**Kick-off: modular snake robot for search and rescue**

Our field robotics group needs a snake robot that creeps into collapsed buildings and sends live pictures to an operator outside. We build it ourselves for gait and rescue experiments, five robots a year. We also repair and alter it ourselves. Cost matters moderately: this is a middle-priced research machine.

**Getting in**
- Passes a round opening of 100 mm when straight, with no tether.
- Creeps over smooth concrete as well as debris, and keeps moving whichever side it lands on.
- Folds back on itself within a dead end 400 mm wide.
- Lies straight in our calibration channel, which is 1.65 m long inside.
- Weighs no more than 4.5 kg, so one person can carry and place it.

**Seeing**
- Raises its camera at least 200 mm above the floor and holds it there, with 30 g of extra sensor at the nose.
- Detects obstacles ahead from 50 mm to 1 m.
- Works with our operator station, which is fixed: commands at 865 MHz, video at 2.4 GHz.

**Power and safety**
- Nominal supply 11.1 V, to suit our bench equipment.
- Half an hour of work at an average of 45 W.
- The motors lose power within 1 s of losing the radio link. A person can also cut all power by hand.

**Use and repair**
- Dry rubble and dust. No water.
- Cables will catch on debris. A snag that pulls with the robot's own weight must not break the wiring.
- A failed module is exchanged at the bench without soldering.

Processes and suppliers are open. Please come back with a layout, the joint loads and an honest list of what still has to be tested.

# The design

## What the rubble asks

Three targets size the robot: the 100 mm opening, the 400 mm dead end and the raised camera. The opening limits the motor's size, the dead end sets how far a joint must bend, and the camera sets its torque. The 4.5 kg limit works against the torque.

## Creeping on free wheels

A snake that undulates needs low friction along its body and high friction across it. A smooth belly slips equally both ways on concrete. Driven wheels would solve that, but even a 50 g gearmotor in each of fourteen links adds 0.7 kg and takes my 3.85 kg estimate to 4.55 kg. So the wheels are passive, with rubber tyres that roll along the body and grip sideways.

Each link carries eight wheels at 45°, so it has no wrong side up. On one row the link's axis stands 45 mm above the floor, on two rows 42.9 mm. Six wheels would make that step 4.3 mm instead of 2.1 mm when the body rolls. With twelve, the next lug would block the straight 18 mm axle pin on its way in.

## Fourteen joints, 80° each way

The joints alternate between yaw and pitch every 90 mm, so yaw joints stand 180 mm apart. To fold back with 80° per joint, the body turns 80, 80 and 20°. Its width is 180 × (sin 80° + sin 160°) + 90 = 329 mm. With 60° it would be 402 mm, too wide.

Seven yaw joints, a quarter wave apart, hold one and a half waves. With four links raised, five yaw joints remain on the floor, which is one full wave. Sixteen joints would make the robot 1,666 mm long, too long for the channel.

## Torque to raise the neck

J4 lifts the neck by 77°, J2 bends it forward again by 65°, and J1 looks 35° aside. The lens then stands at 45 + 88 + 88 + 19 + 30 = 270 mm.

I estimate 242 g for a link, 160 g for the head's own parts and 290 g for the tail. I take a link's centre of mass 30 mm ahead of its axis. The four raised links then lie 7, 27, 70 and 152 mm ahead of J4, the head 220 mm and the payload 272 mm. That asks 0.61 + 0.35 + 0.08 = about 1.0 N m. With the head straight ahead it is 1.1 N m.

The chosen bus servo gives 5.5 N m at stall on 11.1 V, of which I take 1.2 N m as lasting, and turns at 58 rpm without load. A smaller servo with 3 N m at stall would last at about 0.65 N m by the same ratio, so it would overheat holding this pose. The chosen one measures 40.2 × 61.1 × 41 mm, and its front half fits inside a 70 mm drum.

## A link built round its servo

The servo is the link's backbone, so no separate frame is needed. Its output axis lies at the rear. A cradle of 2 mm aluminium 5052 straddles the servo's raised middle, stops against it and carries the next hinge bracket. A printed ABS collar screws to three of the servo's ears and holds the wheels. Each link is rolled a quarter turn from the last, so the links and their wiring are identical. Only the first differs: its cradle carries the head instead of a bracket.

The hinge bracket is a fork of 2.5 mm 5052. Its horn arm takes the stall torque through eight M2.5 screws on a 22 mm circle: 5.5 / 0.011 / 8 = 63 N each. The other arm runs on a 6 × 10 × 3 mm flanged bearing behind the servo, so the output bearing doesn't carry the joint alone. When a neighbouring joint stalls, its torque crosses this one as a couple between the two sides, 50 mm apart: 5.5 / 0.05 = 110 N on each. An acetal spacer keeps a squeeze from bending that arm inward. I estimate 130 to 160 MPa at the arms' roots at stall, against 193 MPa yield. This needs a load test, and fatigue under repeated stalls must still be worked out.

## Three cables across every joint

Two 1.5 mm² trunk wires and one control lead cross each joint. They lie behind the servo in a U that rolls as the joint bends, and enter the next link through a slot in the bracket. A printed liner covers the slot's cut edge. Long loops outside the collars would be simpler, but they would catch on debris.

Each link has its own harness on a printed wire guard. The guard holds a keyed socket, a 5 A fuse for the servo's tap and a cable tie at each end. A snag pulls on the rear tie, and a 3 mm flange takes that pull to a screw in the servo.

## Power that can be cut

Half an hour at 45 W takes 22.5 Wh. Three 18650 cells give 11.1 V × 3 Ah = 33 Wh, and three quarters of that lasts 33 minutes.

Fourteen stalled servos would draw 14 × 3.9 = 55 A. I rate the servo rail at 15 A instead. The controller lowers the servos' limits above 12 A, and a breaker on the power board opens the rail if that fails. The board also opens it after 0.5 s without a radio link. The logic has its own fuse, so video stays on. A sunk rocker switch breaks the pack's plus as the second channel.

## Head and tail

The head is split lengthwise. Its halves trap the camera board in grooves and hold two small ultrasonic sensors behind slits above and below the lens. The sensors are rated from 0.04 to 1.2 m. ABS walls let the film antenna work from inside, while the video whip stands on the nose.

The tail box is 102 × 65 × 50 mm. The cells lie in a triangle, 69 mm long, in a bay on the lid. With lid and pack out, the power board's face lies open.

## Making five a year

Collars, guards, liners and boxes are filament-printed in ABS, since seventy collars a year don't pay for a mould with eight side openings. This asks for a flat face to print on and lead-ins at the holes. Brackets and cradles are laser-cut and bent. The bracket's pivot seats are reamed together after bending, because bends alone wouldn't line them up. The 560 wheels are turned from acetal bar and the idler screws from stainless 303. Servos, bearings, pins, connectors, pack, camera and radios are bought.

## Assembly and exchange

Each module is built aside: harness onto the servo, then collar, cradle and bracket over the harness's free end. The chain grows from the tail. A module slides between the arms behind it, then gets its horn screws, idler, plug and tie. To exchange one, cut the tie at each of its two joints, unplug both ends and undo the joints. No soldering is needed.

## Check against the brief

- **100 mm opening:** met in size, 90.3 mm across the tyres' edges; creeping through it is to be tested.
- **Smooth floor, any side up:** to be tested. On two rows the lugs clear the floor by only 1.4 mm, so rough debris will touch them. Creeping over it is to be tested too; if the lugs catch, they need larger wheels.
- **400 mm dead end:** met lying still, 329 mm. The turning movement is to be tested. There are no hard stops: a tyre would meet the next collar just beyond 80°, and only the controller prevents it. Before release the joints need stops, which aren't in the model yet.
- **1.65 m channel:** met, 179 + 13 × 90 + 137 = 1,486 mm with the charge socket.
- **4.5 kg:** met by estimate. The pieces add up to about 3.85 kg, 0.25 kg over the model's budget of 3.6 kg, which must be corrected.
- **Camera at 200 mm with 30 g:** height met by calculation, 270 mm. Holding it isn't shown, with J4 at 1.0 to 1.1 of 1.2 N m. That margin is thin, and the lasting torque is only taken as about a fifth of stall, so the servo's heat is to be tested; if it overheats, J4 needs a stronger one. The rear must lie in a curve so that the body doesn't roll over, and balance is to be tested too. Rising asks an estimated 1.8 N m for a moment. There are no brakes, so the head sinks without power. That stays open: J2, J3 and J4 need brakes unless the group accepts it, since the raised neck can also fall sideways about J3.
- **Obstacles from 50 mm to 1 m:** within the sensors' rating; to be tested behind the slits.
- **865 MHz and 2.4 GHz, no tether:** the bands match and there is no tether. Whether the modules work with the fixed station isn't shown: its radio protocol and video format must be asked for before ordering. The range through rubble is to be tested.
- **11.1 V, half an hour at 45 W:** met by calculation with a new pack, 33 minutes. That margin is slim, so the pack must be replaced once it gives less than 22.5 Wh.
- **Stop within 1 s, and by hand:** designed for 0.5 s, to be tested; the rocker switch is there.
- **Snag:** missed for a lasting pull, to be tested for a short one. I estimate 20 to 25 MPa in the guard and 31 MPa at one corner, against 35 MPa for printed ABS. It bears this for a moment, not for good, and a robot can stay hanging by a cable. Before release the guard must be made thicker or of a stronger plastic, and tested with a lasting 3.85 × 9.81 = 38 N. This may cost weight and room for the cables. The model still has the weaker ABS guard.
- **Dry rubble and dust:** dry use is met. The joints have no seals, so dust is to be tested.
- **Exchange without soldering:** met.
- **Five a year:** met, with no tooling that needs volume.
- **Cost:** not costed; a priced parts list is due before release.

Two more limits remain. Held out level, the front six links and head would ask about 4.5 N m of J6, far above its lasting torque, so the floor must carry them. The cable loops bend to a radius of about 8 mm, so I treat the harness as a wearing part. Its life is unknown; a bending test must set when to exchange it.

design.py (build123d, millimetres) builds the pieces and their assembly, and ends with product, the parts list, where each made piece names the folder of its shop programs. Its other words: bodies: what moves as one, the first standing still; joins: how the copies of a body hold; joints: a tree, each at 0 in the pose drawn; flexible: thin and springy; rolls: how it runs on the floor; cables: drawn only; order: each copy with the way it comes from, and how far; show: about six seconds of the product at work; along: threaded on before the wire is fixed; yearly: how many are made in a year; spec: the ratings, loads, sizes and flows of such a product; drives: what moves each axis; tools: tool points with their payload. Part 1 of 2:

FILE: design.py
"""Modular snake robot for search and rescue: fourteen wheeled servo links, a camera head and a battery tail."""

import math

from build123d import *


# ---- Chain. Joints and links count from the head; odd joints yaw, even joints pitch.
# A link's origin is on its servo's axis, X toward the head, Z toward the horn.
JOINTS = 14
PITCH = 90
LIMIT = 80
POSE = {1: -35, 2: -65, 3: -3, 4: 77, 5: -74, 6: 0, 7: 29, 8: 0, 9: 34, 10: 0, 11: 31, 12: 0, 13: 44, 14: 0}
BASE_LINK, HEADING = 8, -45
FACE_X = 56  # link-to-link face
FACE_SQUARE = 20  # 4 x M3
DOWEL_D, DOWEL_L, DOWEL_SPAN, DOWEL_PRESS, DOWEL_SLIP = 3, 6, 22, 2.98, 3.1  # two dowels clock each link on the last
M3_CLEAR, M25_CLEAR = 3.4, 2.7
INSERT_D, INSERT_L, INSERT_DEPTH = 4, 4, 6  # M3 heat-set insert
WALL, PLAY, LEAD_IN, LAYER = 2.4, 0.3, 0.4, 0.2
OVERLAP = 1  # by which a post or rib runs into its wall

# ---- Bus servo, 64 size
SERVO_REAR, SERVO_FRONT, SERVO_W, SERVO_T, SERVO_CORNER = -13, 48.1, 40.2, 41, 7
EAR_T, EAR_Y, EAR_DEPTH = 34, 17.3, 6  # M2.5 nuts in the ears
GUARD_EAR_X, COLLAR_EAR_X, CRADLE_EAR_X = 2, 24, 46
HUMP_W, HUMP_END, HUMP_R, CASE_SEAM, CASE_EDGE = 26, 40, 5, 12, 0.6
HORN_D, HORN_T, HORN_CIRCLE, HORN_HOLES = 28, 3.5, 22, 8
PILOT_D, PILOT_H = 9.95, 1.2
SPLINE_D, SPLINE_L = 12, 7
BACK_BOSS_D, BACK_BOSS_H, BACK_DEPTH = 7.5, 2, 7
SOCKET_X, SOCKET_Z = 10.5, 6.5
PLUG_L, PLUG_W, PLUG_IN, PLUG_OUT, PLUG_GRIP = 10, 5, 5, 4, 0.04

# ---- Brackets
ARM_T, CRADLE_T = 2.5, 2  # each is bent to an inside radius of its thickness
ARM_GAP, ARM_ROOT, ARM_R, ROOT_R = 49, 33, 14.5, 1
ARM_SHOULDER, ARM_WAIST = 68, 77
FLANGE_SPAN, FLANGE_L, FLANGE_H, FLANGE_R = 43, 42, 10, 2
SLOT_W, SLOT_BASE, SLOT_ARM = 11, 14.5, 63.5  # cable slot through each arm's bend: width, centres of its ends
CRADLE_W, CRADLE_GAP, CRADLE_REAR, CRADLE_R = 42, 34.3, 30, 2
FORK_W, FORK_LEAD_IN = 26.2, 1  # each cheek straddles the servo's hump and stops against it
NOTCH_W, NOTCH_D, NOTCH_R = 17, 3, 2  # cable way past the cradle
CLINCH_D = 4.2
LINER_T, LINER_LAP, LINER_R, LINER_REAR = 1.2, 1.5, 1, 54.6  # lines the slot that the cables pass: wall, lap on the inner face, its mouth, its feet

# ---- Idler: flanged ball bearing MF106 on a shoulder screw
BEARING_BORE, BEARING_D, BEARING_W, BEARING_FLANGE_D, BEARING_FLANGE_T = 6, 10, 3, 11.2, 0.6
INNER_RING_D, OUTER_RING_BORE = 7, 8.9
SEAT_D, SEAT_CHAMFER = 10.02, 0.3  # both arms alike: takes the horn's pilot, or the bearing with retaining compound
IDLER_D, IDLER_THREAD, IDLER_PITCH, IDLER_THREAD_L, IDLER_RELIEF_D, IDLER_RELIEF_L = 5.99, 3, 0.5, 5.5, 2.3, 1.3
IDLER_HEAD_H, IDLER_KEY, IDLER_KEY_DEPTH, IDLER_CHIP_ROOM, IDLER_CHAMFER = 3, 2.5, 1.6, 0.4, 0.3

# ---- Collar and wheels
COLLAR_D, COLLAR_REAR, COLLAR_FRONT, COLLAR_FACE_T, COLLAR_EDGE = 70, 17.5, 57.5, 3, 0.6
WHEELS, WHEEL_X, AXLE_R = 8, 36.5, 37.5
WHEEL_D, WHEEL_W, WHEEL_BORE = 15, 9, 2.1
RIM_D, RIM_EDGE, TYRE_W, TYRE_BORE, TYRE_SEAT = 12.6, 0.3, 7, 11, 11.4  # the tyre is stretched onto its seat between two rims
WHEEL_GAP, WHEEL_ROOM, WINDOW_L = 9.8, 0.7, 14
LUG_R, LUG_T, LUG_EDGE = 4.5, 4.1, 2
PIN_D, PIN_L = 2, 18
KNURL_D, KNURL_FROM, KNURL_L, KNURL_TEETH = 2.2, 0.5, 3, 12
ACCESS_D = 5.5
BOSS_L, BOSS_SEAT, BOSS_LIP, BOSS_GAP = 11, 3, 4, 34.3
KEEPER_X, KEEPER_SPAN = 46, 12  # two ribs hold the wire guard's front end on the servo
COLLAR_SCREWS = [(1, 1), (-1, 1), (-1, -1)]  # the fourth corner is the wire guard's

# ---- Head
HEAD_REAR, HEAD_FRONT, HEAD_W, HEAD_H, HEAD_R, HEAD_EDGE = 58, 157, 66, 56, 4, 3.5
NOSE_FRONT, NOSE_W, NOSE_H, NOSE_R, NOSE_EDGE, NOSE_ROOT = 179, 46, 42, 12, 5, 2
SEAM_Z, LIP_T, LIP_H = -2, 1.2, 2
EYE_D, SLIT_W, SLIT_L = 19, 3, 30
WHIP_X, WHIP_D, WHIP_HOLE, WHIP_ROOT, WHIP_BEND, WHIP_LEAN, WHIP_L = 166, 2, 2.3, 5, 4, 70, 19
MOUNT_T, MOUNT_W, WAY_W = 12, 29, 16
COLUMN_XS, COLUMN_Y, COLUMN_D, COLUMN_BORE, COLUMN_FLOOR = (80, 146), 27.5, 9, 6.2, 4
CAMERA_X, CAMERA_SIZE, CAMERA_GRIP = 158, 32, 2.5
SONAR_SIZE, SONAR_T, SONAR_D, SONAR_L, SONAR_GRIP = 8, 1, 5.4, 3, 1.2  # one behind the slit above the eye, one behind that below
PCB_T, PCB_R, POST_D, PILOT_HOLE, PILOT_DEPTH, PCB_HOLE = 1.6, 2, 6, 1.7, 5.6, 2.7
CONTROLLER_X, CONTROLLER_Z, CONTROLLER_SIZE, CONTROLLER_HOLES = 114, -6, (52, 54), (44, 46)
RADIO_X, VIDEO_X, MODULE_Z, MODULE_L, MODULE_EARS = 92, 130, 20, 22, 32
FILM_X, FILM_Z, FILM_SIZE = 110, 14, (38, 0.4, 10)

# ---- Tail, drawn upright with J14 at x = PITCH
TAIL_FRONT, TAIL_REAR, TAIL_W, TAIL_H, TAIL_R, TAIL_EDGE = 57, -45, 65, 50, 3, 2
LID_T, TAIL_FRONT_T, TAIL_INSERT_DEPTH = 3, 8.4, 5
ENTRY_YS, ENTRY_H, TAIL_TIE_X = (-28.5, -18), 15, 48  # the tail's leads pass here, plug and all
GROMMET_YS, GROMMET_H, GROMMET_T, GROMMET_R = (-29.5, -18), 18, 3, 1  # the seat of the split grommet that closes the entry
GROMMET_TIGHT, GROMMET_SLIT, GROMMET_HOLE = 0.5, 0.3, (7, 2)
SWITCH_X, SWITCH_Z, SWITCH_CUT, RECESS_W, RECESS_TOP, RECESS_DEPTH = -34, -5, (13, 19.2), 16, 6.5, 5
SWITCH_BODY, SWITCH_CLIP = (12.7, 18.9), 0.6
LAMP_AT, LAMP_HOLE = (-37, -22), 3.3
JACK_AT, JACK_HOLE, JACK_NUT, JACK_NUT_T, JACK_POCKET = (0, 13), 8.3, 13, 4, 3  # keyed charge socket, its M8 x 1 nut caught in a pocket
LID_SCREWS, LID_BOSS, LID_BOSS_H, LID_SINK = [(52.4, 28), (52.4, -28), (-40.5, 21.5), (-40.5, -21.5)], 8, 6.6, 6.8
# The pack: three 18650 cells (IEC 61960: 18.6 x 65.2 at most) in a triangle, the protection board across one end
CELL_D, PACK_WRAP, PACK_L = 18.6, 0.4, 69
PACK_LEADS = {"plus": (41, -5, 2), "minus": (41, -3.5, 4.5), "thermistor": (41, -6, -0.5)}  # they leave the wrap at the front, and run back along the flank
BAY_H, BAY_RIB_H, BAY_STOP, BAY_BUTTRESS = 20, 8, (0, 24), (13, 17)  # the bay stands on the lid: height of walls and ribs, y of the stop behind the pack and of its buttress
PAD_SIZE, PAD_T, PAD_R, PAD_SINK = (64, 28), 6, 3, 0.8  # soft polyurethane foam, 25 kPa at a quarter's squeeze
CUSHION_SIZE, CUSHION_T, CUSHION_SPAN = (24, 12), 3, 38  # the same foam on the bay's wall and stop; it yields to a pack that is 2 over size
POWER_AT, POWER_SIZE, GUIDE_GRIP, GUIDE_LIP_H, PROP_L, RIB_T = (-5, -28, 1), (66, 40), 1.5, 4, 40, 2
MAIN_FUSE_AT, HOLDER_SIZE, HOLDER_LEGS, LEG_SIZE, LEG_HOLE = (-20.8, 4), (6.7, 16, 7.4), (3.4, 9.92), (0.4, 1.5, 2.6), 1.78
MAIN_FUSE_SIZE, BLADE_SIZE, BLADE_PITCH = (3.8, 10.9, 8.8), (0.8, 2.8, 7), 8.1  # mini blade fuse, ISO 8820-3 type F

# ---- Link connector, XT30 (2+2): two poles of the trunk and the two cores of the control lead
COUPLER_X, COUPLER_Z, COUPLER_L, COUPLER_W, COUPLER_T, COUPLER_WALL = 8, -8.5, 10, 14, 5.4, 0.8
COUPLER_IN, COUPLER_OUT, CUP_D, CUP_L = 6, 7, 2, 3
GROOVE_AT, GROOVE_W, GROOVE_DEPTH = 8, 2, 0.8  # grip grooves in the socket's narrow sides

# ---- Wire guard on the servo's left side: it holds the link socket, the branch fuse, and a cable tie at each end
GUARD_T, GUARD_BEND, GUARD_FOOT, GUARD_FRONT, HOOD_L = 1.6, 10.8, 6, 53.5, 3.5
GUARD_FLANGE_END, WELL_END = 24, 24
GUARD_TOP = [(-16, -5.5), (-6, 4), (4, 4), (7, 1), (14, 1), (14, 12), (30, 12), (34, 9), (48, 9), (48, 4.6), (GUARD_FRONT, 4.6)]  # its upper edge, x and z
GUARD_BOTTOM = [(GUARD_FRONT, -4.6), (48, -4.6), (48, -9), (44, -9), (30, -16), (27, -16)]  # its lower edge, as far as the flange
TIE_W, TIE_T, TIE_HEAD, TIE_ROOM = 2.5, 1, 4, 1.3
FRONT_TIE_X, REAR_TIE_Y, REAR_TIE_Z = 51, 9.5, -10.5
FUSE_X, FUSE_D, FUSE_L, FUSE_LEAD = 22.5, 2.8, 7, 1.5
SLEEVE_T, SLEEVE_L, SLEEVE_END = 0.3, 13, 1.6  # heat-shrink over the fuse and both its joints: wall, length, bore of its shrunk ends

# ---- Cables, of 0.05 mm strands
TRUNK_D, CONTROL_D, LEAD_D, FLAT_T = 2.4, 2, 1.2, 0.3
TAP_Y, TAP_OVER, TAP_CROSS, TAP_TURN_X = 22.9, 24.8, 26, 29  # from the centre line: on the guard, over the trunk, and minus over plus; where the taps turn back
# Each cable's lane: off the link connector's middle, off the middle of a tie, and its pin in the servo's plug.
# The plug has the pinout of TTL bus servos: 1 ground, 2 supply, 3 data
LANES = {"plus": (4.4, TRUNK_D, 0), "minus": (-0.6, 0, -1), "control": (-4.8, -TRUNK_D, 1)}
# Between the ties of two links the cables are 83 long, with half a twist. They lie behind the servo in a U, which rolls as the joint bends,
# and keeps 2 clear of the bracket. Five stations of the middle cable, each with the joint at +LIMIT, straight, and at -LIMIT
LOOP = [((-18, -6, -17), (-17, -7, -17), (-20, -2, -8)),
        ((-15, -14, -19), (-17, -17, -13), (-25, -6, -1)),
        ((-9, -22, -16), (-17, -20, -3), (-28, -2, 7)),
        ((-6, -25, -7), (-17, -17, 6), (-26, 7, 11)),
        ((-6, -23, 10), (-21, -7, 12), (-13, 18, 11))]
MOUTH, MOUTH_WAY = (60, 20.5), (-3, 2, 0)  # where and how they enter the slot liner, which leads them side by side past the bracket
# Service loops: the free points of each lead in the head, then of each in the tail
SLACK = {
    "radio": [(135, -6, 24), (143, -14, 24), (141, -24, 23), (130, -29, 20), (115, -25, 11)],
    "video": [(85, 5, 12), (78, 12, 17), (81, 20, 21), (89, 25, 21), (97, 26, 18)],
    "camera": [(148, 9, 9), (119, 23, 16)],
    "signal": [(131, -5, -11), (128, 1, -19), (132, 0, -24), (144, -11, -20), (151, -12, 5)],
    "upper sonar": [(151, 1, 15), (142, 2, 11), (124, 3, 10), (120, 3, 6), (124, 4, 2), (145, 5, 3), (148, 5, 0), (145, 5, -3)],
    "lower sonar": [(147, -1, -19), (143, -3, -14), (147, -4, -8), (144, -5, -4)],
    "pack plus": [(25, -7, 5), (6, -4, 10), (-14, -6, 15), (-22, -5, 13), (-28, -1, 8), (-31, 0, -5)],
    "pack minus": [(35, -7, 6), (3, -7, 10), (-22, -4, 10), (-28, 3, -3), (-30, 1, -10)],
    "switch in": [(-40, -16, -5), (-41, -21, 2), (-40, -18, 11), (-35, -11, 13), (-31, -6, 6), (-31, -10, -3)],
    "switch out": [(-34, -8, 2), (-25, -18, 6), (-22, -18, 14), (-25, -12, 20), (-33, -7, 18), (-38, -10, 9)],
    "plus": [(32, -18, -5), (29, -16, -13), (35, -15, -20), (45, -18, -18), (46, -23, -10)],
    "minus": [(33, -19, 5), (31, -23, 16), (39, -27, 20), (46, -28, 15), (45, -26, 5)],
    "control": [(34, -18, 8), (33, -9, 12), (38, -6, 16), (45, -10, 18), (45, -19, 16)],
    "thermistor": [(16, -17, 1), (-6, -16, 0), (-10, -15, -5), (-9, -15, -12)],
    "charge plus": [(-26, -2, 13), (-3, -4, 15), (-2, -13, 18), (-7, -18, 15)],
    "charge sense": [(-24, -3, 16), (1, -16, 18), (-13, -17, 3), (-20, -15, -12)],
    "charge minus": [(-19, -5, 20), (2, -11, 17), (-12, -15, 3), (-18, -16, -14)],
    "lamp plus": [(-21, -23, 12), (-4, -23, 20), (1, -20, 15), (-11, -16, 2), (-14, -16, -13)],
    "lamp minus": [(-26, -21, 9), (-9, -22, 20), (-4, -21, 15), (-12, -18, 1), (-16, -16, -13)],
}
PLUG_PITCH, PORT_DEPTH, PORT_PLUG = 2.5, 8, 8
WIRE_HOLE, WIRE_PITCH = 2.15, 6  # the switch's leads are soldered into the power board, and pushed onto its tabs
# Sockets on the boards, from each board's middle
CONTROLLER_PORTS = {"trunk": (-26, 14), "control": (-26, 4), "radio": (-3, -22), "video": (-3, 22), "upper sonar": (26, 5.5), "lower sonar": (26, -5.5)}
POWER_PORTS = {"trunk": (33, 2.2), "control": (33, -11), "battery": (-28, 13.5), "switch": (-28, 1.5), "thermistor": (-2, 16.8), "panel": (-14, 16.8)}

ARM_IN, ARM_OUT, NOTCH_FLOOR = ARM_GAP / 2, ARM_GAP / 2 + ARM_T, CRADLE_W / 2 - NOTCH_D
SHOULDER_L = ARM_OUT + BEARING_FLANGE_T - SERVO_T / 2 - BACK_BOSS_H
SPACER_L = SHOULDER_L - BEARING_W
GUARD_X, GUARD_Y = SERVO_REAR - TIE_ROOM - GUARD_T, SERVO_W / 2 + GUARD_T
CABLE_X, CABLE_Y, NECK_W = GUARD_X - TRUNK_D / 2, GUARD_Y + TRUNK_D / 2, len(LANES) * TRUNK_D
SONAR_X, SONAR_Z = NOSE_FRONT - WALL - SONAR_L - SONAR_T, (SLIT_L - SLIT_W) / 2
LID_TOP = -TAIL_H / 2 + LID_T
PACK_W = 2 * (CELL_D + PACK_WRAP)
BATTERY_AT = (TAIL_FRONT - TAIL_FRONT_T - PLAY - PACK_L / 2, TAIL_W / 2 - WALL - PLAY - PACK_W / 2)
BATTERY_Z = LID_TOP + PAD_T - PAD_SINK  # the pack's ridge sinks 2 into the upper pad; they hold it with 20 N
BAY_X, BAY_Y = TAIL_FRONT - TAIL_FRONT_T - PACK_L - CUSHION_T, TAIL_W / 2 - WALL - PACK_W - CUSHION_T
GROMMET_X = LINER_REAR - GROMMET_T
LOW = (Align.CENTER, Align.CENTER, Align.MIN)
HIGH = (Align.CENTER, Align.CENTER, Align.MAX)
FLIP, FORWARD, BACKWARD = Rot(180, 0, 0), Rot(0, 90, 0), Rot(0, -90, 0)


def corners(a, b):
    return [(i * a / 2, j * b / 2) for i in (1, -1) for j in (1, -1)]


FACE = corners(FACE_SQUARE, FACE_SQUARE)
DOWELS = [(0, DOWEL_SPAN / 2), (0, -DOWEL_SPAN / 2)]


def block(xs, ys, zs, mode=Mode.ADD):
    """A box between two values of each coordinate, in the part being built."""
    spans = [sorted(span) for span in (xs, ys, zs)]
    add(Solid.make_box(*(b - a for a, b in spans), Plane(origin=[a for a, _ in spans])), mode=mode)


def both(width):
    return -width / 2, width / 2


def around(centre, width):
    return centre - width / 2, centre + width / 2


def led_in_hole(d, depth):
    """A hole with a chamfered mouth, at the present locations."""
    CounterSinkHole(d / 2, d / 2 + LEAD_IN, depth, counter_sink_angle=90)


def hinge_outline(play):
    """The cross that a hinge bracket's base fills, seen along the link."""
    with BuildSketch(mode=Mode.PRIVATE) as cross:
        Rectangle(2 * ARM_OUT + 2 * play, ARM_ROOT + 2 * play)
        Rectangle(FLANGE_L + 2 * play, FLANGE_SPAN + 2 * play)
        Rectangle(FLANGE_L + 2 * ROOT_R + play, ARM_ROOT + 2 * ROOT_R + play)
    return cross.sketch


def channel(gap, base, tip, sheet):
    """Section of a sheet bent to a U: the outer face of its base at x = base, its legs ending at x = tip."""
    way = math.copysign(1, tip - base)
    with BuildSketch(mode=Mode.PRIVATE) as section:
        with Locations((tip, 0)):
            RectangleRounded(2 * abs(tip - base), gap + 2 * sheet, 2 * sheet)
            RectangleRounded(2 * (abs(tip - base) - sheet), gap, sheet, mode=Mode.SUBTRACT)
        with Locations((tip + way * PITCH / 2, 0)):
            Rectangle(PITCH, PITCH, mode=Mode.SUBTRACT)
    return section.sketch


def servo_outline(front):
    """The servo's case, seen along its axis."""
    with BuildSketch(mode=Mode.PRIVATE) as plan:
        with Locations((SERVO_REAR, 0)):
            Rectangle(front - SERVO_REAR, SERVO_W, align=(Align.MIN, Align.CENTER))
        chamfer(plan.vertices().group_by(Axis.X)[0], SERVO_CORNER)
    return plan.sketch


def hump_outline(play=0):
    """The raised middle of the servo's case, between its ears."""
    with BuildSketch(mode=Mode.PRIVATE) as plan:
        with Locations(((SERVO_REAR + HUMP_END) / 2, 0)):
            RectangleRounded(HUMP_END - SERVO_REAR + 2 * play, HUMP_W + 2 * play, HUMP_R + play)
    return plan.sketch


# ---------------------------------------------------------------- link

def lug_pair():
    """Both lugs of a wheel as one, along Z. Their outer rims are cut back, so that they clear the floor when the snake lies on two rows of wheels."""
    root = AXLE_R - COLLAR_D / 2 + WALL + OVERLAP + LUG_EDGE
    with BuildPart(mode=Mode.PRIVATE) as lugs:
        with BuildSketch():
            Circle(LUG_R)
            Rectangle(2 * LUG_R, root, align=(Align.CENTER, Align.MAX))
        extrude(amount=WHEEL_GAP / 2 + LUG_T, both=True)
        chamfer([edge for end in lugs.faces().filter_by(Axis.Z) for edge in end.edges().sort_by(Axis.Y)[1:]], LUG_EDGE)
    return lugs.part


def make_collar():
    outer, inner = COLLAR_D / 2, COLLAR_D / 2 - WALL
    axles = [Plane(Rot(360 / WHEELS * k, 0, 0) * Pos(WHEEL_X, 0, AXLE_R) * Rot(90, 0, 0)) for k in range(WHEELS)]
    lugs = lug_pair()
    with BuildPart() as collar:
        with BuildSketch(Plane.YZ.offset(COLLAR_REAR)):
            Circle(outer)
        extrude(amount=COLLAR_FRONT - COLLAR_REAR)
        chamfer(collar.edges().filter_by(GeomType.CIRCLE), COLLAR_EDGE)
        with Locations(*axles):
            add(lugs)
        with BuildSketch(Plane.YZ.offset(COLLAR_REAR)):
            Circle(inner)
        extrude(amount=COLLAR_FRONT - COLLAR_FACE_T - COLLAR_REAR, mode=Mode.SUBTRACT)
        # Bosses that sit on the servo's ears and hook round its corners
        with BuildSketch(Plane.YZ.offset(COLLAR_REAR)):
            for y, z in COLLAR_SCREWS:
                seat, side, hump = BOSS_GAP / 2, SERVO_W / 2 + PLAY / 2, HUMP_W / 2 + PLAY
                shape = [(hump, seat), (side, seat), (side, seat - BOSS_LIP), (outer, seat - BOSS_LIP), (outer, outer), (hump, outer)]
                Polygon(*[(y * u, z * v) for u, v in shape][::y * z], align=None)
            Circle(inner + OVERLAP, mode=Mode.INTERSECT)
        extrude(amount=BOSS_L)
        chamfer(collar.edges().filter_by(GeomType.LINE).group_by(Axis.X)[0], LEAD_IN)
        with BuildSketch(Plane.YZ.offset(COLLAR_FRONT)):
            add(hinge_outline(PLAY))
        extrude(amount=-COLLAR_FACE_T, mode=Mode.SUBTRACT)
        # Keepers, which ride up onto the wire guard
        tip, root, face = GUARD_Y + PLAY / 2, inner + OVERLAP / 2, COLLAR_FRONT - COLLAR_FACE_T
        for z in (KEEPER_SPAN / 2, -KEEPER_SPAN / 2 - WALL):
            with BuildSketch(Plane.XY.offset(z)):
                Polygon((KEEPER_X - root + tip, root), (KEEPER_X, tip), (face, tip), (face, root), align=None)
            extrude(amount=WALL)
        with Locations(*axles):
            Cylinder(WHEEL_D / 2 + WHEEL_ROOM, WHEEL_GAP, mode=Mode.SUBTRACT)
            Box(WINDOW_L, WHEEL_D, WHEEL_GAP, mode=Mode.SUBTRACT)
            with Locations(Pos(0, 0, -PIN_L / 2) * FLIP):
                led_in_hole(PIN_D, PIN_L + 1)
        for z in (1, -1):
            with BuildSketch(Plane.XY.offset(z * (EAR_T / 2 + BOSS_SEAT))):
                with Locations(*[(x, y) for x in (COLLAR_EAR_X, CRADLE_EAR_X) for y in (EAR_Y, -EAR_Y)]):
                    Circle(ACCESS_D / 2)
            extrude(amount=z * outer, mode=Mode.SUBTRACT)
        with Locations(*[(COLLAR_EAR_X, y * EAR_Y, z * EAR_T / 2) for y, z in COLLAR_SCREWS]):
            Cylinder(M25_CLEAR / 2, 2 * BOSS_SEAT + 1, mode=Mode.SUBTRACT)
    return collar.part


def make_wheel():
    with BuildPart() as wheel:
        Cylinder(RIM_D / 2, WHEEL_W)
        chamfer(wheel.edges().filter_by(GeomType.CIRCLE), RIM_EDGE)
        with BuildSketch(Plane.XZ):
            with Locations((RIM_D / 2, 0)):
                Rectangle(RIM_D - TYRE_SEAT, TYRE_W)
        revolve(axis=Axis.Z, mode=Mode.SUBTRACT)
        with Locations((0, 0, WHEEL_W / 2)):
            led_in_hole(WHEEL_BORE, WHEEL_W)
    return wheel.part


def make_tyre():
    """A ring of rubber tube: it rolls along the body and grips sideways."""
    with BuildPart() as tyre:
        Cylinder(WHEEL_D / 2, TYRE_W)
        Hole(TYRE_BORE / 2)
    return tyre.part


def make_hinge_bracket():
    """Both arms are alike; the horn comes to the one at +Y, the idler to the one at -Y."""
    tip = PITCH + ARM_R
    with BuildPart() as bracket:
        with BuildSketch():
            add(channel(ARM_GAP, FACE_X, tip, ARM_T))
        extrude(amount=ARM_ROOT / 2, both=True)
        with BuildSketch(Plane.XZ):
            side = [(FACE_X, ARM_ROOT / 2), (ARM_SHOULDER, ARM_ROOT / 2), (ARM_WAIST, ARM_R), (PITCH, ARM_R)]
            Polygon(*[(x, -z) for x, z in side], *reversed(side), align=None)
            with Locations((PITCH, 0)):
                Circle(ARM_R)
        extrude(amount=ARM_OUT, both=True, mode=Mode.INTERSECT)
        # Two flanges stiffen the base; they run into the arms' roots with a radius
        with BuildPart():
            with BuildSketch(Plane.XZ):
                add(channel(FLANGE_SPAN - 2 * ARM_T, FACE_X, FACE_X + FLANGE_H, ARM_T))
            extrude(amount=FLANGE_L / 2 + ROOT_R, both=True)
            with BuildSketch(Plane.YZ.offset(FACE_X)):
                with Locations(*corners(FLANGE_L + FLANGE_H, ARM_ROOT + FLANGE_H)):
                    RectangleRounded(FLANGE_H, FLANGE_H, ROOT_R)
            extrude(amount=FLANGE_H, mode=Mode.SUBTRACT)
        fillet(bracket.edges().filter_by(Axis.Z).filter_by_position(Axis.X, *around(FACE_X + FLANGE_H, 0.1)), FLANGE_R)
        for y in (1, -1):
            block((FACE_X, SLOT_ARM), (y * SLOT_BASE, y * ARM_OUT), both(SLOT_W), Mode.SUBTRACT)
        with BuildSketch(Plane.YZ.offset(FACE_X)):
            with Locations((SLOT_BASE, 0), (-SLOT_BASE, 0)):
                Circle(SLOT_W / 2)
            with Locations(*FACE):
                Circle(M3_CLEAR / 2)
            with Locations(*DOWELS):
                Circle(DOWEL_SLIP / 2)
        extrude(amount=ARM_T, mode=Mode.SUBTRACT)
        for y in (1, -1):
            with BuildSketch(Plane.XZ.offset(y * ARM_IN)):
                with Locations((SLOT_ARM, 0)):
                    Circle(SLOT_W / 2)
                with Locations((PITCH, 0)):
                    with PolarLocations(HORN_CIRCLE / 2, HORN_HOLES):
                        Circle(M25_CLEAR / 2)
            extrude(amount=y * ARM_T, mode=Mode.SUBTRACT)
            with Locations(Pos(PITCH, y * ARM_OUT, 0) * Rot(-90 * y, 0, 0)):
                CounterSinkHole(SEAT_D / 2, BEARING_D / 2 + SEAT_CHAMFER, ARM_T, counter_sink_angle=90)
    return bracket.part


def slot_outline(inset):
    """The cable slot of an arm, seen from the side and open to the rear."""
    with BuildSketch(mode=Mode.PRIVATE) as outline:
        with Locations((SLOT_ARM, 0)):
            Circle(SLOT_W / 2 - inset)
            Rectangle(SLOT_ARM - LINER_REAR, SLOT_W - 2 * inset, align=(Align.MAX, Align.CENTER))
    return outline.sketch


def make_slot_liner():
    """A horseshoe that keeps the cables off the slot's cut edge. It goes in from inside the bracket, and is shut in when its feet stand in the cradle's notch."""
    foot, fit = NOTCH_FLOOR + PLAY / 2, PLAY / 2
    with BuildPart() as liner:
        # A flange on the inner face of base, bend and arm
        with BuildSketch():
            with Locations((FACE_X + ARM_T + fit, foot)):
                corner = Rectangle(PITCH - FACE_X, ARM_IN - fit - foot, align=(Align.MIN, Align.MIN))
            fillet(corner.vertices().group_by(Axis.X)[0].sort_by(Axis.Y)[-1], ARM_T)
        extrude(amount=ARM_ROOT / 2, both=True)
        with BuildSketch(Plane.XZ):
            add(slot_outline(-LINER_LAP))
        extrude(amount=-ARM_OUT, mode=Mode.INTERSECT)
        # The wall in the slot
        with BuildSketch(Plane.XZ.offset(-foot)):
            add(slot_outline(fit))
        extrude(amount=foot - ARM_OUT)
        with BuildSketch():
            with Locations((FACE_X + ARM_T + fit + LINER_T, 0)):
                room = Rectangle(PITCH - FACE_X, ARM_IN - fit - LINER_T, align=(Align.MIN, Align.MIN))
            fillet(room.vertices().group_by(Axis.X)[0].sort_by(Axis.Y)[-1], ARM_T - LINER_T)
        extrude(amount=ARM_ROOT / 2, both=True, mode=Mode.SUBTRACT)
        with BuildSketch(Plane.XZ):
            add(slot_outline(fit + LINER_T))
        extrude(amount=-ARM_OUT, mode=Mode.SUBTRACT)
        mouth = liner.edges().filter_by_position(Axis.X, FACE_X + ARM_T, SLOT_ARM + SLOT_W / 2).filter_by_position(Axis.Y, foot + PLAY, ARM_IN - LINER_T)
        fillet(mouth.filter_by_position(Axis.Z, *both(SLOT_W - 2 * LINER_T)), LINER_R)
    return liner.part


def make_cradle():
    with BuildPart() as cradle:
        with BuildSketch(Plane.XZ):
            add(channel(CRADLE_GAP, FACE_X, CRADLE_REAR, CRADLE_T))
        extrude(amount=CRADLE_W / 2, both=True)
        fillet(cradle.edges().filter_by(Axis.Z).group_by(Axis.X)[0], CRADLE_R)
        with BuildSketch():
            with Locations((CRADLE_REAR, 0)):
                RectangleRounded(2 * (HUMP_END - CRADLE_REAR), FORK_W, CRADLE_R)
        extrude(amount=CRADLE_GAP, both=True, mode=Mode.SUBTRACT)
        chamfer(cradle.edges().filter_by(Axis.Z).group_by(Axis.X)[0].filter_by_position(Axis.Y, *both(FORK_W + PLAY)), FORK_LEAD_IN)
        with BuildSketch(Plane.YZ.offset(FACE_X)):
            with Locations(*[(y, 0) for y in both(CRADLE_W)]):
                RectangleRounded(2 * NOTCH_D, NOTCH_W, NOTCH_R)
            with Locations(*FACE):
                Circle(CLINCH_D / 2)
            with Locations(*DOWELS):
                Circle(DOWEL_PRESS / 2)
        extrude(amount=-CRADLE_T, mode=Mode.SUBTRACT)
        with Locations((CRADLE_EAR_X, EAR_Y), (CRADLE_EAR_X, -EAR_Y)):
            Hole(M25_CLEAR / 2)
    return cradle.part


def make_wire_guard():
    side, ear, top = SERVO_W / 2, -EAR_T / 2, max(z for _, z in GUARD_TOP)
    pocket, walls, outer = around(COUPLER_Z, COUPLER_W + PLAY), around(COUPLER_Z, COUPLER_W + PLAY + 2 * RIB_T), CABLE_Y + (COUPLER_T + PLAY) / 2
    bottom, end = ear - BOSS_SEAT, COUPLER_X + COUPLER_L + CUP_L + PLAY
    with BuildPart() as guard:
        # A strip along the servo's side and round its rear corner
        with BuildSketch(Plane.XY.offset(bottom)) as plan:
            with Locations((GUARD_X, GUARD_FOOT)):
                Rectangle(GUARD_FRONT - GUARD_X, GUARD_Y - GUARD_FOOT, align=(Align.MIN, Align.MIN))
            fillet(plan.vertices().group_by(Axis.X)[0].sort_by(Axis.Y)[-1], GUARD_BEND)
        extrude(amount=top - bottom)
        with BuildSketch(Plane.XY.offset(ear)):
            add(servo_outline(GUARD_FRONT))
        extrude(amount=EAR_T, mode=Mode.SUBTRACT)
        # Its flange lies on the servo's ear and runs on under the bend: it takes a pull on the rear tie to the screw
        with BuildSketch(Plane.XY.offset(bottom)):
            add(hump_outline(PLAY))
        extrude(amount=BOSS_SEAT, mode=Mode.SUBTRACT)
        with BuildSketch(Plane.XZ):
            Polygon((GUARD_TOP[0][0], bottom), (GUARD_FLANGE_END, bottom), *reversed(GUARD_TOP + GUARD_BOTTOM), align=None)
        extrude(amount=-GUARD_Y, mode=Mode.INTERSECT)
        with Locations((GUARD_EAR_X, EAR_Y, ear)):
            Hole(M25_CLEAR / 2, BOSS_SEAT)
        # The socket is shut in between servo and hood, and two keys take the plugging force; the plug stands free, to be pinched.
        # The walls run on past the solder cups, as a well for their potting
        block((COUPLER_X, WELL_END), (side, CABLE_Y + COUPLER_T / 2), walls)
        block((COUPLER_X, COUPLER_X + HOOD_L), (side, outer + GUARD_T), walls)
        block((COUPLER_X - COUPLER_OUT - COUPLER_IN - PLAY, end), (side, outer), pocket, Mode.SUBTRACT)
        block((end, WELL_END), (GUARD_Y, outer), pocket, Mode.SUBTRACT)
        for z, way in zip(pocket, (1, -1)):
            block(around(COUPLER_X + GROOVE_AT, GROOVE_W - PLAY), (side, CABLE_Y + COUPLER_T / 2), (z, z + way * GROOVE_DEPTH))
        with Locations(FUSE):
            Cylinder((FUSE_D + PLAY / 3) / 2 + SLEEVE_T, FUSE_L + 2 * FUSE_LEAD, mode=Mode.SUBTRACT)
        # A neck for each tie; the rear one is borne at both ends, and its tie passes through a window over the flange
        groove = TIE_W + PLAY
        for way, reach in ((1, top), (-1, REAR_TIE_Z - NECK_W / 2 - TIE_ROOM)):
            block(around(FRONT_TIE_X, groove), (side, GUARD_Y), (way * NECK_W / 2, way * EAR_T), Mode.SUBTRACT)
            block((GUARD_X, SERVO_REAR), around(REAR_TIE_Y, groove), (REAR_TIE_Z + way * NECK_W / 2, reach), Mode.SUBTRACT)
        block((GUARD_X + GUARD_T, SERVO_REAR), around(REAR_TIE_Y, groove), around(REAR_TIE_Z, NECK_W), Mode.SUBTRACT)
    return guard.part


def make_idler_screw():
    """Its shoulder seats on z = 0; the thread points to -Z."""
    top, c = SHOULDER_L + IDLER_HEAD_H, IDLER_CHAMFER
    with BuildPart() as screw:
        with BuildSketch(Plane.XZ):
            Polygon((0, -IDLER_THREAD_L), (IDLER_THREAD / 2 - c, -IDLER_THREAD_L), (IDLER_THREAD / 2, c - IDLER_THREAD_L),
                    (IDLER_THREAD / 2, -IDLER_RELIEF_L), (IDLER_RELIEF_D / 2, -IDLER_RELIEF_L), (IDLER_RELIEF_D / 2, 0),
                    (IDLER_D / 2 - c / 2, 0), (IDLER_D / 2, c), (IDLER_D / 2, SHOULDER_L), (INNER_RING_D / 2, SHOULDER_L),
                    (INNER_RING_D / 2, top - c), (INNER_RING_D / 2 - c, top), (0, top), align=None)
        revolve(axis=Axis.Z)
        with BuildSketch(Plane.XY.offset(top)):
            RegularPolygon(IDLER_KEY / 2, 6, major_radius=False)
        extrude(amount=-IDLER_KEY_DEPTH, mode=Mode.SUBTRACT)
        with Locations((0, 0, top)):
            Hole(IDLER_KEY / 2, IDLER_KEY_DEPTH + IDLER_CHIP_ROOM)
    return screw.part


def make_idler_spacer():
    """Stands between the bearing and the servo's back, so that a squeeze can't bend the idler arm inward."""
    with BuildPart() as spacer:
        Cylinder(BACK_BOSS_D / 2, SPACER_L, align=LOW)
        Hole(BEARING_BORE / 2)
    return spacer.part


# ---------------------------------------------------------------- head

COLUMNS = [(x, y) for x in COLUMN_XS for y in (COLUMN_Y, -COLUMN_Y)]
SHELL_POSTS = [(CONTROLLER_X + x, y, CONTROLLER_Z) for x, y in corners(*CONTROLLER_HOLES)]
COVER_POSTS = [(x, y, MODULE_Z) for x in (RADIO_X, VIDEO_X) for y in both(MODULE_EARS)]


def head_body(inset):
    """The head's skin, or with an inset the room inside it."""
    with BuildPart(mode=Mode.PRIVATE) as body:
        with BuildSketch(Plane.YZ.offset(HEAD_REAR + inset)):
            RectangleRounded(HEAD_W - 2 * inset, HEAD_H - 2 * inset, HEAD_R - inset)
        extrude(amount=HEAD_FRONT - HEAD_REAR - 2 * inset)
        fillet(body.edges().group_by(Axis.X)[-1], HEAD_EDGE - inset)
        with BuildPart() as nose:
            with BuildSketch():
                with Locations((HEAD_FRONT, 0)):
                    RectangleRounded(2 * (NOSE_FRONT - HEAD_FRONT - inset), NOSE_W - 2 * inset, NOSE_R - inset)
            extrude(amount=NOSE_H / 2 - inset, both=True)
            fillet(nose.edges().group_by(Axis.Z)[0] + nose.edges().group_by(Axis.Z)[-1], NOSE_EDGE - inset)
        if not inset:
            step = body.faces().filter_by(Axis.X).sort_by(Axis.X)[1]
            fillet(step.inner_wires()[0].edges(), NOSE_ROOT)
    return body.part


def head_hollow():
    """What shell and cover share: wall, screw columns, the grooves of camera and ultrasonic sensors, and the eye."""
    with BuildPart(mode=Mode.PRIVATE) as hollow:
        add(head_body(0))
        add(head_body(WALL), mode=Mode.SUBTRACT)
        with Locations(*COLUMNS):
            Cylinder(COLUMN_D / 2, HEAD_H - 2 * WALL + OVERLAP)
        for x, y in COLUMNS:
            block(around(x, COLUMN_D), (y, math.copysign(HEAD_W / 2 - WALL, y)), both(HEAD_H - 2 * WALL + OVERLAP))
        for y in (1, -1):
            block((CAMERA_X - RIB_T, CAMERA_X + PCB_T + RIB_T), (y * (CAMERA_SIZE / 2 - CAMERA_GRIP), y * (NOSE_W - 2 * WALL + OVERLAP) / 2), both(NOSE_H - 2 * WALL + OVERLAP))
        room = both(CAMERA_SIZE + PLAY)
        block(around(CAMERA_X + PCB_T / 2, PCB_T + PLAY), room, room, Mode.SUBTRACT)
        for z in (1, -1):
            wall, mouth, floor = NOSE_FRONT - WALL, z * (EYE_D / 2 + PLAY), z * (SONAR_Z + SONAR_SIZE / 2)
            block((SONAR_X - RIB_T, wall), both(SONAR_SIZE + 2 * RIB_T), (mouth, z * (NOSE_H / 2 - WALL)))
            block(around(SONAR_X + SONAR_T / 2, SONAR_T + PLAY), both(SONAR_SIZE + PLAY), (mouth, floor), Mode.SUBTRACT)
            block((SONAR_X - RIB_T, wall), both(SONAR_SIZE - 2 * SONAR_GRIP + PLAY), (mouth, z * (SONAR_Z + SONAR_D / 2 + PLAY)), Mode.SUBTRACT)
        with BuildSketch(Plane.YZ.offset(NOSE_FRONT)):
            Circle(EYE_D / 2)
            SlotOverall(SLIT_L, SLIT_W, rotation=90)
        extrude(amount=-WALL, mode=Mode.SUBTRACT)
    return hollow.part


def head_cable_way():
    block((FACE_X, HEAD_REAR + WALL), (NOTCH_FLOOR, ARM_OUT), both(WAY_W), Mode.SUBTRACT)


def make_head_shell():
    floor = -HEAD_H / 2
    with BuildPart() as shell:
        add(head_hollow())
        split(bisect_by=Plane.XY.offset(SEAM_Z), keep=Keep.BOTTOM)
        # The spigot sits in the collar's window and bears on the cradle
        block((FACE_X, HEAD_REAR + WALL), both(FLANGE_L), both(FLANGE_SPAN))
        block((FACE_X, FACE_X + MOUNT_T), both(MOUNT_W), (floor + OVERLAP, MOUNT_W / 2))
        block((FACE_X, HEAD_REAR), both(HEAD_W), (floor, -FLANGE_SPAN / 2), Mode.SUBTRACT)
        chamfer(shell.edges().group_by(Axis.X)[0], LEAD_IN)
        # A cross beam takes the mount's moment to the side walls
        block((HEAD_REAR, FACE_X + MOUNT_T), both(HEAD_W - 2 * WALL + OVERLAP), (floor + OVERLAP, -WAY_W / 2))
        head_cable_way()
        for y in (1, -1):
            inside, span = HEAD_W / 2 - WALL, (COLUMN_XS[0] + COLUMN_D, COLUMN_XS[1] - COLUMN_D)
            block(span, (y * (inside - LIP_T - PLAY), y * inside), (SEAM_Z - LIP_H, SEAM_Z))
            block(span, (y * (inside - LIP_T - PLAY), y * (inside - PLAY)), (SEAM_Z, SEAM_Z + LIP_H))
        for x, y, z in SHELL_POSTS:
            with Locations((x, y, z)):
                Cylinder(POST_D / 2, z - floor - OVERLAP, align=HIGH)
        with Locations(*SHELL_POSTS):
            Hole(PILOT_HOLE / 2, PILOT_DEPTH)
        with Locations(*[Pos(FACE_X, y, z) * BACKWARD for y, z in FACE]):
            led_in_hole(INSERT_D, INSERT_DEPTH)
        with Locations(*[Pos(FACE_X, y, z) * BACKWARD for y, z in DOWELS]):
            led_in_hole(DOWEL_D + PLAY, DOWEL_L)
        with Locations(Plane.XY.offset(floor)):
            with Locations(*COLUMNS):
                Cylinder(COLUMN_BORE / 2, SEAM_Z - COLUMN_FLOOR - floor, align=LOW, mode=Mode.SUBTRACT)
                Cylinder(M3_CLEAR / 2, HEAD_H, align=LOW, mode=Mode.SUBTRACT)
    return shell.part


def make_head_cover():
    with BuildPart() as cover:
        add(head_hollow())
        split(bisect_by=Plane.XY.offset(SEAM_Z), keep=Keep.TOP)
        block((HEAD_REAR, HEAD_REAR + WALL), both(FLANGE_L + PLAY), (SEAM_Z, (FLANGE_SPAN + PLAY) / 2), Mode.SUBTRACT)
        head_cable_way()
        with Locations(*COVER_POSTS):
            Cylinder(POST_D / 2, HEAD_H / 2 - OVERLAP - MODULE_Z, align=LOW)
            Cylinder(PILOT_HOLE / 2, PILOT_DEPTH, align=LOW, mode=Mode.SUBTRACT)
        with Locations(*[Pos(x, y, SEAM_Z) * FLIP for x, y in COLUMNS]):
            led_in_hole(INSERT_D, INSERT_DEPTH)
        with Locations((WHIP_X, 0, NOSE_H / 2)):
            Hole(WHIP_HOLE / 2, 2 * WALL)
    return cover.part


def circuit_board(size, holes=None):
    with BuildPart() as board:
        with BuildSketch():
            RectangleRounded(*size, PCB_R)
            if holes:
                with Locations(*corners(*holes)):
                    Circle(PCB_HOLE / 2, mode=Mode.SUBTRACT)
        extrude(amount=PCB_T)
    return board.part


def make_controller_board():
    return circuit_board(CONTROLLER_SIZE, CONTROLLER_HOLES)


# ---------------------------------------------------------------- tail

def make_tail_box():
    middle, length, top = (TAIL_FRONT + TAIL_REAR) / 2, TAIL_FRONT - TAIL_REAR, TAIL_H / 2
    panel = TAIL_W / 2 - RECESS_DEPTH
    with BuildPart() as box:
        with BuildSketch(Plane.XY.offset(LID_TOP)):
            with Locations((middle, 0)):
                RectangleRounded(length, TAIL_W, TAIL_R)
        extrude(amount=top - LID_TOP)
        fillet(box.edges().group_by(Axis.Z)[-1], TAIL_EDGE)
        block((TAIL_REAR + WALL, TAIL_FRONT - TAIL_FRONT_T), both(TAIL_W - 2 * WALL), (LID_TOP, top - WALL), Mode.SUBTRACT)
        # The power board slides up into two guides; the front one keeps its lip only above the sockets
        (px, py, pz), (long, high) = POWER_AT, POWER_SIZE
        for way in (1, -1):
            block((px + way * (long / 2 - GUIDE_GRIP), px + way * (long / 2 + RIB_T)), (WALL - TAIL_W / 2, py + PCB_T + RIB_T), (LID_TOP, top - WALL))
        block(around(px, long + PLAY), around(py + PCB_T / 2, PCB_T + PLAY), (LID_TOP, pz + high / 2 + LAYER), Mode.SUBTRACT)
        block((px, px + long / 2 + RIB_T), (py + PCB_T - PLAY, py + PCB_T + RIB_T), (LID_TOP, pz + high / 2 - GUIDE_LIP_H), Mode.SUBTRACT)
        # The lid's rear screws have short bosses, under switch and lamp
        with Locations(*[(x, y, LID_TOP) for x, y in LID_SCREWS[2:]]):
            Box(LID_BOSS, LID_BOSS, LID_BOSS_H, align=LOW)
        with Locations(*[Pos(x, y, LID_TOP) * FLIP for x, y in LID_SCREWS]):
            led_in_hole(INSERT_D, LID_BOSS_H)
        # The switch lies sunk, out of the rubble's reach; its panel has the 19.2 x 13 cut-out of miniature rockers
        block((TAIL_REAR + WALL, SWITCH_X + RECESS_W / 2 + RIB_T), (panel - RIB_T, TAIL_W / 2 - WALL), (LID_TOP, top - WALL))
        block(around(SWITCH_X, RECESS_W), (panel, TAIL_W / 2), (LID_TOP, RECESS_TOP), Mode.SUBTRACT)
        block(around(SWITCH_X, SWITCH_CUT[0]), (panel - RIB_T, panel), around(SWITCH_Z, SWITCH_CUT[1]), Mode.SUBTRACT)
        with BuildSketch(Plane.YZ.offset(TAIL_REAR + WALL)):
            with Locations(JACK_AT):
                Rectangle(JACK_NUT + 2 * WALL, 2 * (top - WALL - JACK_AT[1]))
                RegularPolygon(JACK_NUT / 2 + PLAY / 2, 6, major_radius=False, rotation=30, mode=Mode.SUBTRACT)
        extrude(amount=JACK_POCKET)
        with BuildSketch(Plane.YZ.offset(TAIL_REAR)):
            with Locations(JACK_AT):
                Circle(JACK_HOLE / 2)
        extrude(amount=WALL, mode=Mode.SUBTRACT)
        with Locations((*LAMP_AT, top)):
            Hole(LAMP_HOLE / 2, WALL)
        # Seat of the hinge bracket, its inserts, and the cable way with the grommet's seat and a tongue for the tie
        with BuildSketch(Plane.YZ.offset(FACE_X)):
            add(hinge_outline(PLAY))
        extrude(amount=TAIL_FRONT - FACE_X, mode=Mode.SUBTRACT)
        block((FACE_X, TAIL_FRONT), both(FLANGE_L + 2 * PLAY), (LID_TOP, 0), Mode.SUBTRACT)
        with Locations(*[Pos(FACE_X, y, z) * FORWARD for y, z in FACE]):
            led_in_hole(INSERT_D, TAIL_INSERT_DEPTH)
        block((TAIL_FRONT - TAIL_FRONT_T, TAIL_FRONT), ENTRY_YS, both(ENTRY_H), Mode.SUBTRACT)
        with BuildSketch(Plane.YZ.offset(GROMMET_X)):
            add(grommet_outline(0))
        extrude(amount=TAIL_FRONT - GROMMET_X, mode=Mode.SUBTRACT)
        rear, front = around(TAIL_TIE_X, TIE_W + PLAY)
        block((front, GROMMET_X), (-GUARD_Y, ENTRY_YS[1]), both(ENTRY_H))
        block((rear, front), (-GUARD_Y, -SERVO_W / 2), both(NECK_W))
        block((rear - GUARD_T, rear), (-GUARD_Y, -SERVO_W / 2), both(NECK_W + 2 * TIE_T))
    return box.part


def grommet_outline(tight):
    with BuildSketch(mode=Mode.PRIVATE) as outline:
        with Locations((sum(GROMMET_YS) / 2, 0)):
            RectangleRounded(GROMMET_YS[1] - GROMMET_YS[0] + tight, GROMMET_H + tight, GROMMET_R)
    return outline.sketch


def make_entry_grommet():
    """It is opened at its slit and laid round the tail's three leads; its seat squeezes it shut."""
    with BuildPart() as grommet:
        with BuildSketch():
            add(grommet_outline(GROMMET_TIGHT))
            with Locations((-CABLE_Y, 0)):
                Rectangle(GROMMET_SLIT, GROMMET_H, align=(Align.CENTER, Align.MIN), mode=Mode.SUBTRACT)
                SlotOverall(*GROMMET_HOLE, rotation=90, mode=Mode.SUBTRACT)
        extrude(amount=GROMMET_T)
    return grommet.part

def make_tail_lid():
    """The tail's floor. It keeps the power board up in its guides, and carries the battery's bay, so that the board's face lies open when lid and pack are out."""
    px, py, pz = POWER_AT
    front, side = TAIL_FRONT - TAIL_FRONT_T - PLAY, TAIL_W / 2 - WALL - PLAY
    with BuildPart() as lid:
        with BuildSketch(Plane.XY.offset(-TAIL_H / 2)):
            with Locations(((TAIL_FRONT + TAIL_REAR) / 2, 0)):
                RectangleRounded(TAIL_FRONT - TAIL_REAR, TAIL_W, TAIL_R)
        extrude(amount=LID_T)
        chamfer(lid.edges().group_by(Axis.Z)[0], COLLAR_EDGE)
        # The bay's wall and a rib on each side of the pad locate the lid, and take the pads' push to the screws
        block((BAY_X + CUSHION_T / 2, front), (BAY_Y - WALL, BAY_Y), (LID_TOP, LID_TOP + BAY_H))
        block((BAY_X - WALL, BAY_X), BAY_STOP, (LID_TOP, LID_TOP + BAY_H))
        chamfer(lid.edges().group_by(Axis.Z)[-1], COLLAR_EDGE)
        block((TAIL_REAR + WALL + PLAY, front), (BAY_Y - WALL, BAY_Y), (LID_TOP, LID_TOP + LID_T))
        block((BAY_X, front), (side - RIB_T, side), (LID_TOP, LID_TOP + BAY_RIB_H))
        block((TAIL_REAR + WALL + PLAY, BAY_X), BAY_BUTTRESS, (LID_TOP, LID_TOP + LID_BOSS_H))
        block(around(px, PROP_L), around(py + PCB_T / 2, 2 * PCB_T), (LID_TOP, pz - POWER_SIZE[1] / 2 - LAYER))
        with Locations(*[Pos(x, y, -TAIL_H / 2) * FLIP for x, y in LID_SCREWS]):
            CounterSinkHole(M3_CLEAR / 2, LID_SINK / 2, LID_T, counter_sink_angle=90)
    return lid.part


def foam_pad(size, thickness):
    with BuildPart() as pad:
        with BuildSketch():
            RectangleRounded(*size, PAD_R)
        extrude(amount=thickness)
    return pad.part


def make_battery_pad():
    return foam_pad(PAD_SIZE, PAD_T)


def make_bay_cushion():
    return foam_pad(CUSHION_SIZE, CUSHION_T)


def make_power_board():
    x, y = POWER_PORTS["switch"]
    with BuildPart() as board:
        add(circuit_board(POWER_SIZE))
        with Locations(*[(x, wire) for wire in around(y, WIRE_PITCH)]):
            Hole(WIRE_HOLE / 2)
        with Locations(MAIN_FUSE_AT):
            with Locations(*corners(*HOLDER_LEGS)):
                Hole(LEG_HOLE / 2)
    return board.part


# ---------------------------------------------------------------- bought parts

SOCKETS = [Pos(SOCKET_X, y * SERVO_W / 2, SOCKET_Z) * Rot(0, 0, 90 - 90 * y) * Rot(-90, 0, 90) for y in (1, -1)]


def plug_outline(grip=0):
    with BuildSketch(mode=Mode.PRIVATE) as outline:
        Rectangle(PLUG_L - 1 + grip, PLUG_W - 1 + grip)
        with Locations((0, 1 / 2 - PLUG_W / 2)):
            Rectangle(PLUG_L / 2, 1)  # key
    return outline.sketch


def make_servo_case():
    with BuildPart() as case:
        with BuildSketch():
            add(servo_outline(SERVO_FRONT))
        extrude(amount=EAR_T / 2, both=True)
        chamfer(case.edges().filter_by(Axis.Y).group_by(Axis.X)[-1], CASE_EDGE)
        with BuildSketch():
            add(hump_outline())
        extrude(amount=SERVO_T / 2, both=True)
        for z in (CASE_SEAM, -CASE_SEAM):
            for y in (1, -1):
                block((SERVO_REAR, SERVO_FRONT), around(y * SERVO_W / 2, 0.6), around(z, 0.5), Mode.SUBTRACT)
        with Locations((0, 0, -SERVO_T / 2)):
            Cylinder(BACK_BOSS_D / 2, BACK_BOSS_H, align=HIGH)
        with Locations((0, 0, -SERVO_T / 2 - BACK_BOSS_H)):
            Cylinder(IDLER_THREAD / 2, BACK_DEPTH, align=LOW, mode=Mode.SUBTRACT)
        with Locations((0, 0, SERVO_T / 2)):
            Hole(SPLINE_D / 2 + 0.03, SPLINE_L)
        with Locations(*[(x, y, z) for x in (GUARD_EAR_X, COLLAR_EAR_X, CRADLE_EAR_X) for y, z in corners(2 * EAR_Y, EAR_T)]):
            Cylinder(1.25, 2 * EAR_DEPTH, mode=Mode.SUBTRACT)
        with BuildSketch(*SOCKETS):
            add(plug_outline())
        extrude(amount=-PLUG_IN, mode=Mode.SUBTRACT)
    return case.part


def make_servo_horn():
    """Output shaft, horn and centre screw."""
    with BuildPart() as horn:
        with Locations((0, 0, ARM_IN)):
            Cylinder(HORN_D / 2, HORN_T, align=HIGH)
            Cylinder(PILOT_D / 2, PILOT_H, align=LOW)
            chamfer(horn.edges().group_by(Axis.Z)[-1], 0.3)
            Cylinder(SPLINE_D / 2, ARM_IN - SERVO_T / 2 + SPLINE_L - 0.05, align=HIGH)
            with PolarLocations(HORN_CIRCLE / 2, HORN_HOLES):
                Hole(1.25, HORN_T)
        with BuildSketch(Plane.XY.offset(ARM_IN + PILOT_H)):
            Circle(3.3)
            Circle(2.75, mode=Mode.SUBTRACT)
            RegularPolygon(1.25, 6, major_radius=False)
        extrude(amount=-PILOT_H, mode=Mode.SUBTRACT)
    return horn.part


def make_servo_plug():
    with BuildPart() as plug:
        Box(PLUG_L, PLUG_W, PLUG_OUT, align=LOW)
        chamfer(plug.edges().group_by(Axis.Z)[-1], 0.5)
        with BuildSketch():
            add(plug_outline(PLUG_GRIP))
        extrude(amount=-PLUG_IN)
    return plug.part


def coupler_outline(inset):
    with BuildSketch(mode=Mode.PRIVATE) as outline:
        Rectangle(COUPLER_T - 2 * inset, COUPLER_W - 2 * inset)
        chamfer(outline.vertices().group_by(Axis.Y)[0], 1)  # key
    return outline.sketch


def make_link_socket():
    """Its mouth is at x = 0."""
    with BuildPart() as socket:
        with BuildSketch(Plane.YZ):
            add(coupler_outline(0))
        extrude(amount=-COUPLER_L)
        with BuildSketch(Plane.YZ):
            add(coupler_outline(COUPLER_WALL))
        extrude(amount=-COUPLER_IN, mode=Mode.SUBTRACT)
        with BuildSketch(Plane.YZ.offset(-COUPLER_L)):
            with Locations(*[(0, LANES[pole][0]) for pole in ("plus", "minus")]):
                Circle(CUP_D / 2)
            with Locations(*[(y, LANES["control"][0]) for y in both(CUP_D / 2)]):
                Circle(CUP_D / 5)
        extrude(amount=-CUP_L)
        for z in both(COUPLER_W):
            block(around(-GROOVE_AT, GROOVE_W), both(COUPLER_T), around(z, 2 * GROOVE_DEPTH), Mode.SUBTRACT)
    return socket.part


def make_link_plug():
    with BuildPart() as plug:
        with BuildSketch(Plane.YZ):
            add(coupler_outline(0))
        extrude(amount=COUPLER_OUT)
        with BuildSketch(Plane.YZ):
            add(coupler_outline(COUPLER_WALL - PLUG_GRIP / 2))
        extrude(amount=-COUPLER_IN)
    return plug.part


def make_cup_potting():
    """It fills the wire guard's well, over the link socket's cups and onto the wires' insulation."""
    cups = COUPLER_X + COUPLER_L
    socket = COUPLER * make_link_socket()
    with BuildPart() as potting:
        block((cups, WELL_END), (GUARD_Y, CABLE_Y + COUPLER_T / 2), around(COUPLER_Z, COUPLER_W + PLAY))
        block((cups, cups + CUP_L + PLAY), (SERVO_W / 2, GUARD_Y), around(COUPLER_Z, COUPLER_W + PLAY))
        add(socket, mode=Mode.SUBTRACT)
        with BuildSketch(Plane.YZ.offset(cups + CUP_L)):
            for lane, _, _ in LANES.values():
                with Locations((CABLE_Y + LEAD_D / 3, COUPLER_Z + lane)):
                    SlotOverall(TRUNK_D + LEAD_D / 2, TRUNK_D)
        extrude(amount=WELL_END - cups - CUP_L, mode=Mode.SUBTRACT)
    return potting.part


def make_fuse_sleeve():
    """As shrunk."""
    half = [(FUSE_D / 2, FUSE_L / 2), (SLEEVE_END / 2, FUSE_L / 2 + FUSE_LEAD), (SLEEVE_END / 2, SLEEVE_L / 2)]
    inside = [(r, -z) for r, z in reversed(half)] + half
    with BuildPart() as sleeve:
        with BuildSketch(Plane.XZ):
            Polygon(*[(r + SLEEVE_T, z) for r, z in inside], *reversed(inside), align=None)
        revolve(axis=Axis.Z)
    return sleeve.part


def make_cable_tie():
    """Drawn tight along X round a neck, which stands on y = 0, and the three cables on it."""
    high = GUARD_T + TRUNK_D
    with BuildPart() as tie:
        with BuildSketch(Plane.YZ):
            with Locations((high / 2, 0)):
                RectangleRounded(high + 2 * TIE_T, NECK_W + 2 * TIE_T, 1.5 * TIE_T)
                Rectangle(high, NECK_W, mode=Mode.SUBTRACT)
        extrude(amount=TIE_W / 2, both=True)
        block(both(TIE_HEAD), (high, high + TIE_HEAD), both(TIE_HEAD))
    return tie.part


def make_branch_fuse():
    return ring((FUSE_D, *both(FUSE_L)), 0, (0.6, *both(FUSE_L + 2 * FUSE_LEAD)))


def make_dowel():
    with BuildPart() as dowel:
        Cylinder(DOWEL_D / 2, DOWEL_L, align=LOW)
        chamfer(dowel.edges().filter_by(GeomType.CIRCLE), 0.3)
    return dowel.part


def ring(outer, bore, *steps):
    """A turned ring on z = 0, with further (diameter, from, to) steps; outer is (diameter, from, to) too."""
    with BuildPart() as part:
        for d, low, high in (outer, *steps):
            with Locations((0, 0, low)):
                Cylinder(d / 2, high - low, align=LOW)
        if bore:
            Hole(bore / 2)
    return part.part


def make_idler_inner_ring():
    return ring((INNER_RING_D, -BEARING_W, 0), BEARING_BORE, (OUTER_RING_BORE - 0.06, 0.3 - BEARING_W, -0.3))


def make_idler_outer_ring():
    return ring((BEARING_D, -BEARING_W, 0), OUTER_RING_BORE, (BEARING_FLANGE_D, -BEARING_FLANGE_T, 0))


def make_wheel_pin():
    """Its knurled end bites into the lug that the pin enters first; the wheel runs on the smooth part."""
    with BuildPart() as pin:
        Cylinder(PIN_D / 2, PIN_L, align=LOW)
        chamfer(pin.edges().filter_by(GeomType.CIRCLE), 0.2)
        with BuildSketch(Plane.XY.offset(KNURL_FROM)):
            with PolarLocations(PIN_D / 2 - 0.1, KNURL_TEETH):
                RegularPolygon((KNURL_D - PIN_D) / 2 + 0.1, 3)
        extrude(amount=KNURL_L)
    return pin.part


def make_clinch_nut():
    return ring((6.3, 0, 1.5), 3, (CLINCH_D, -0.9, 0))


def make_insert():
    return ring((INSERT_D, -INSERT_L, 0), 3)
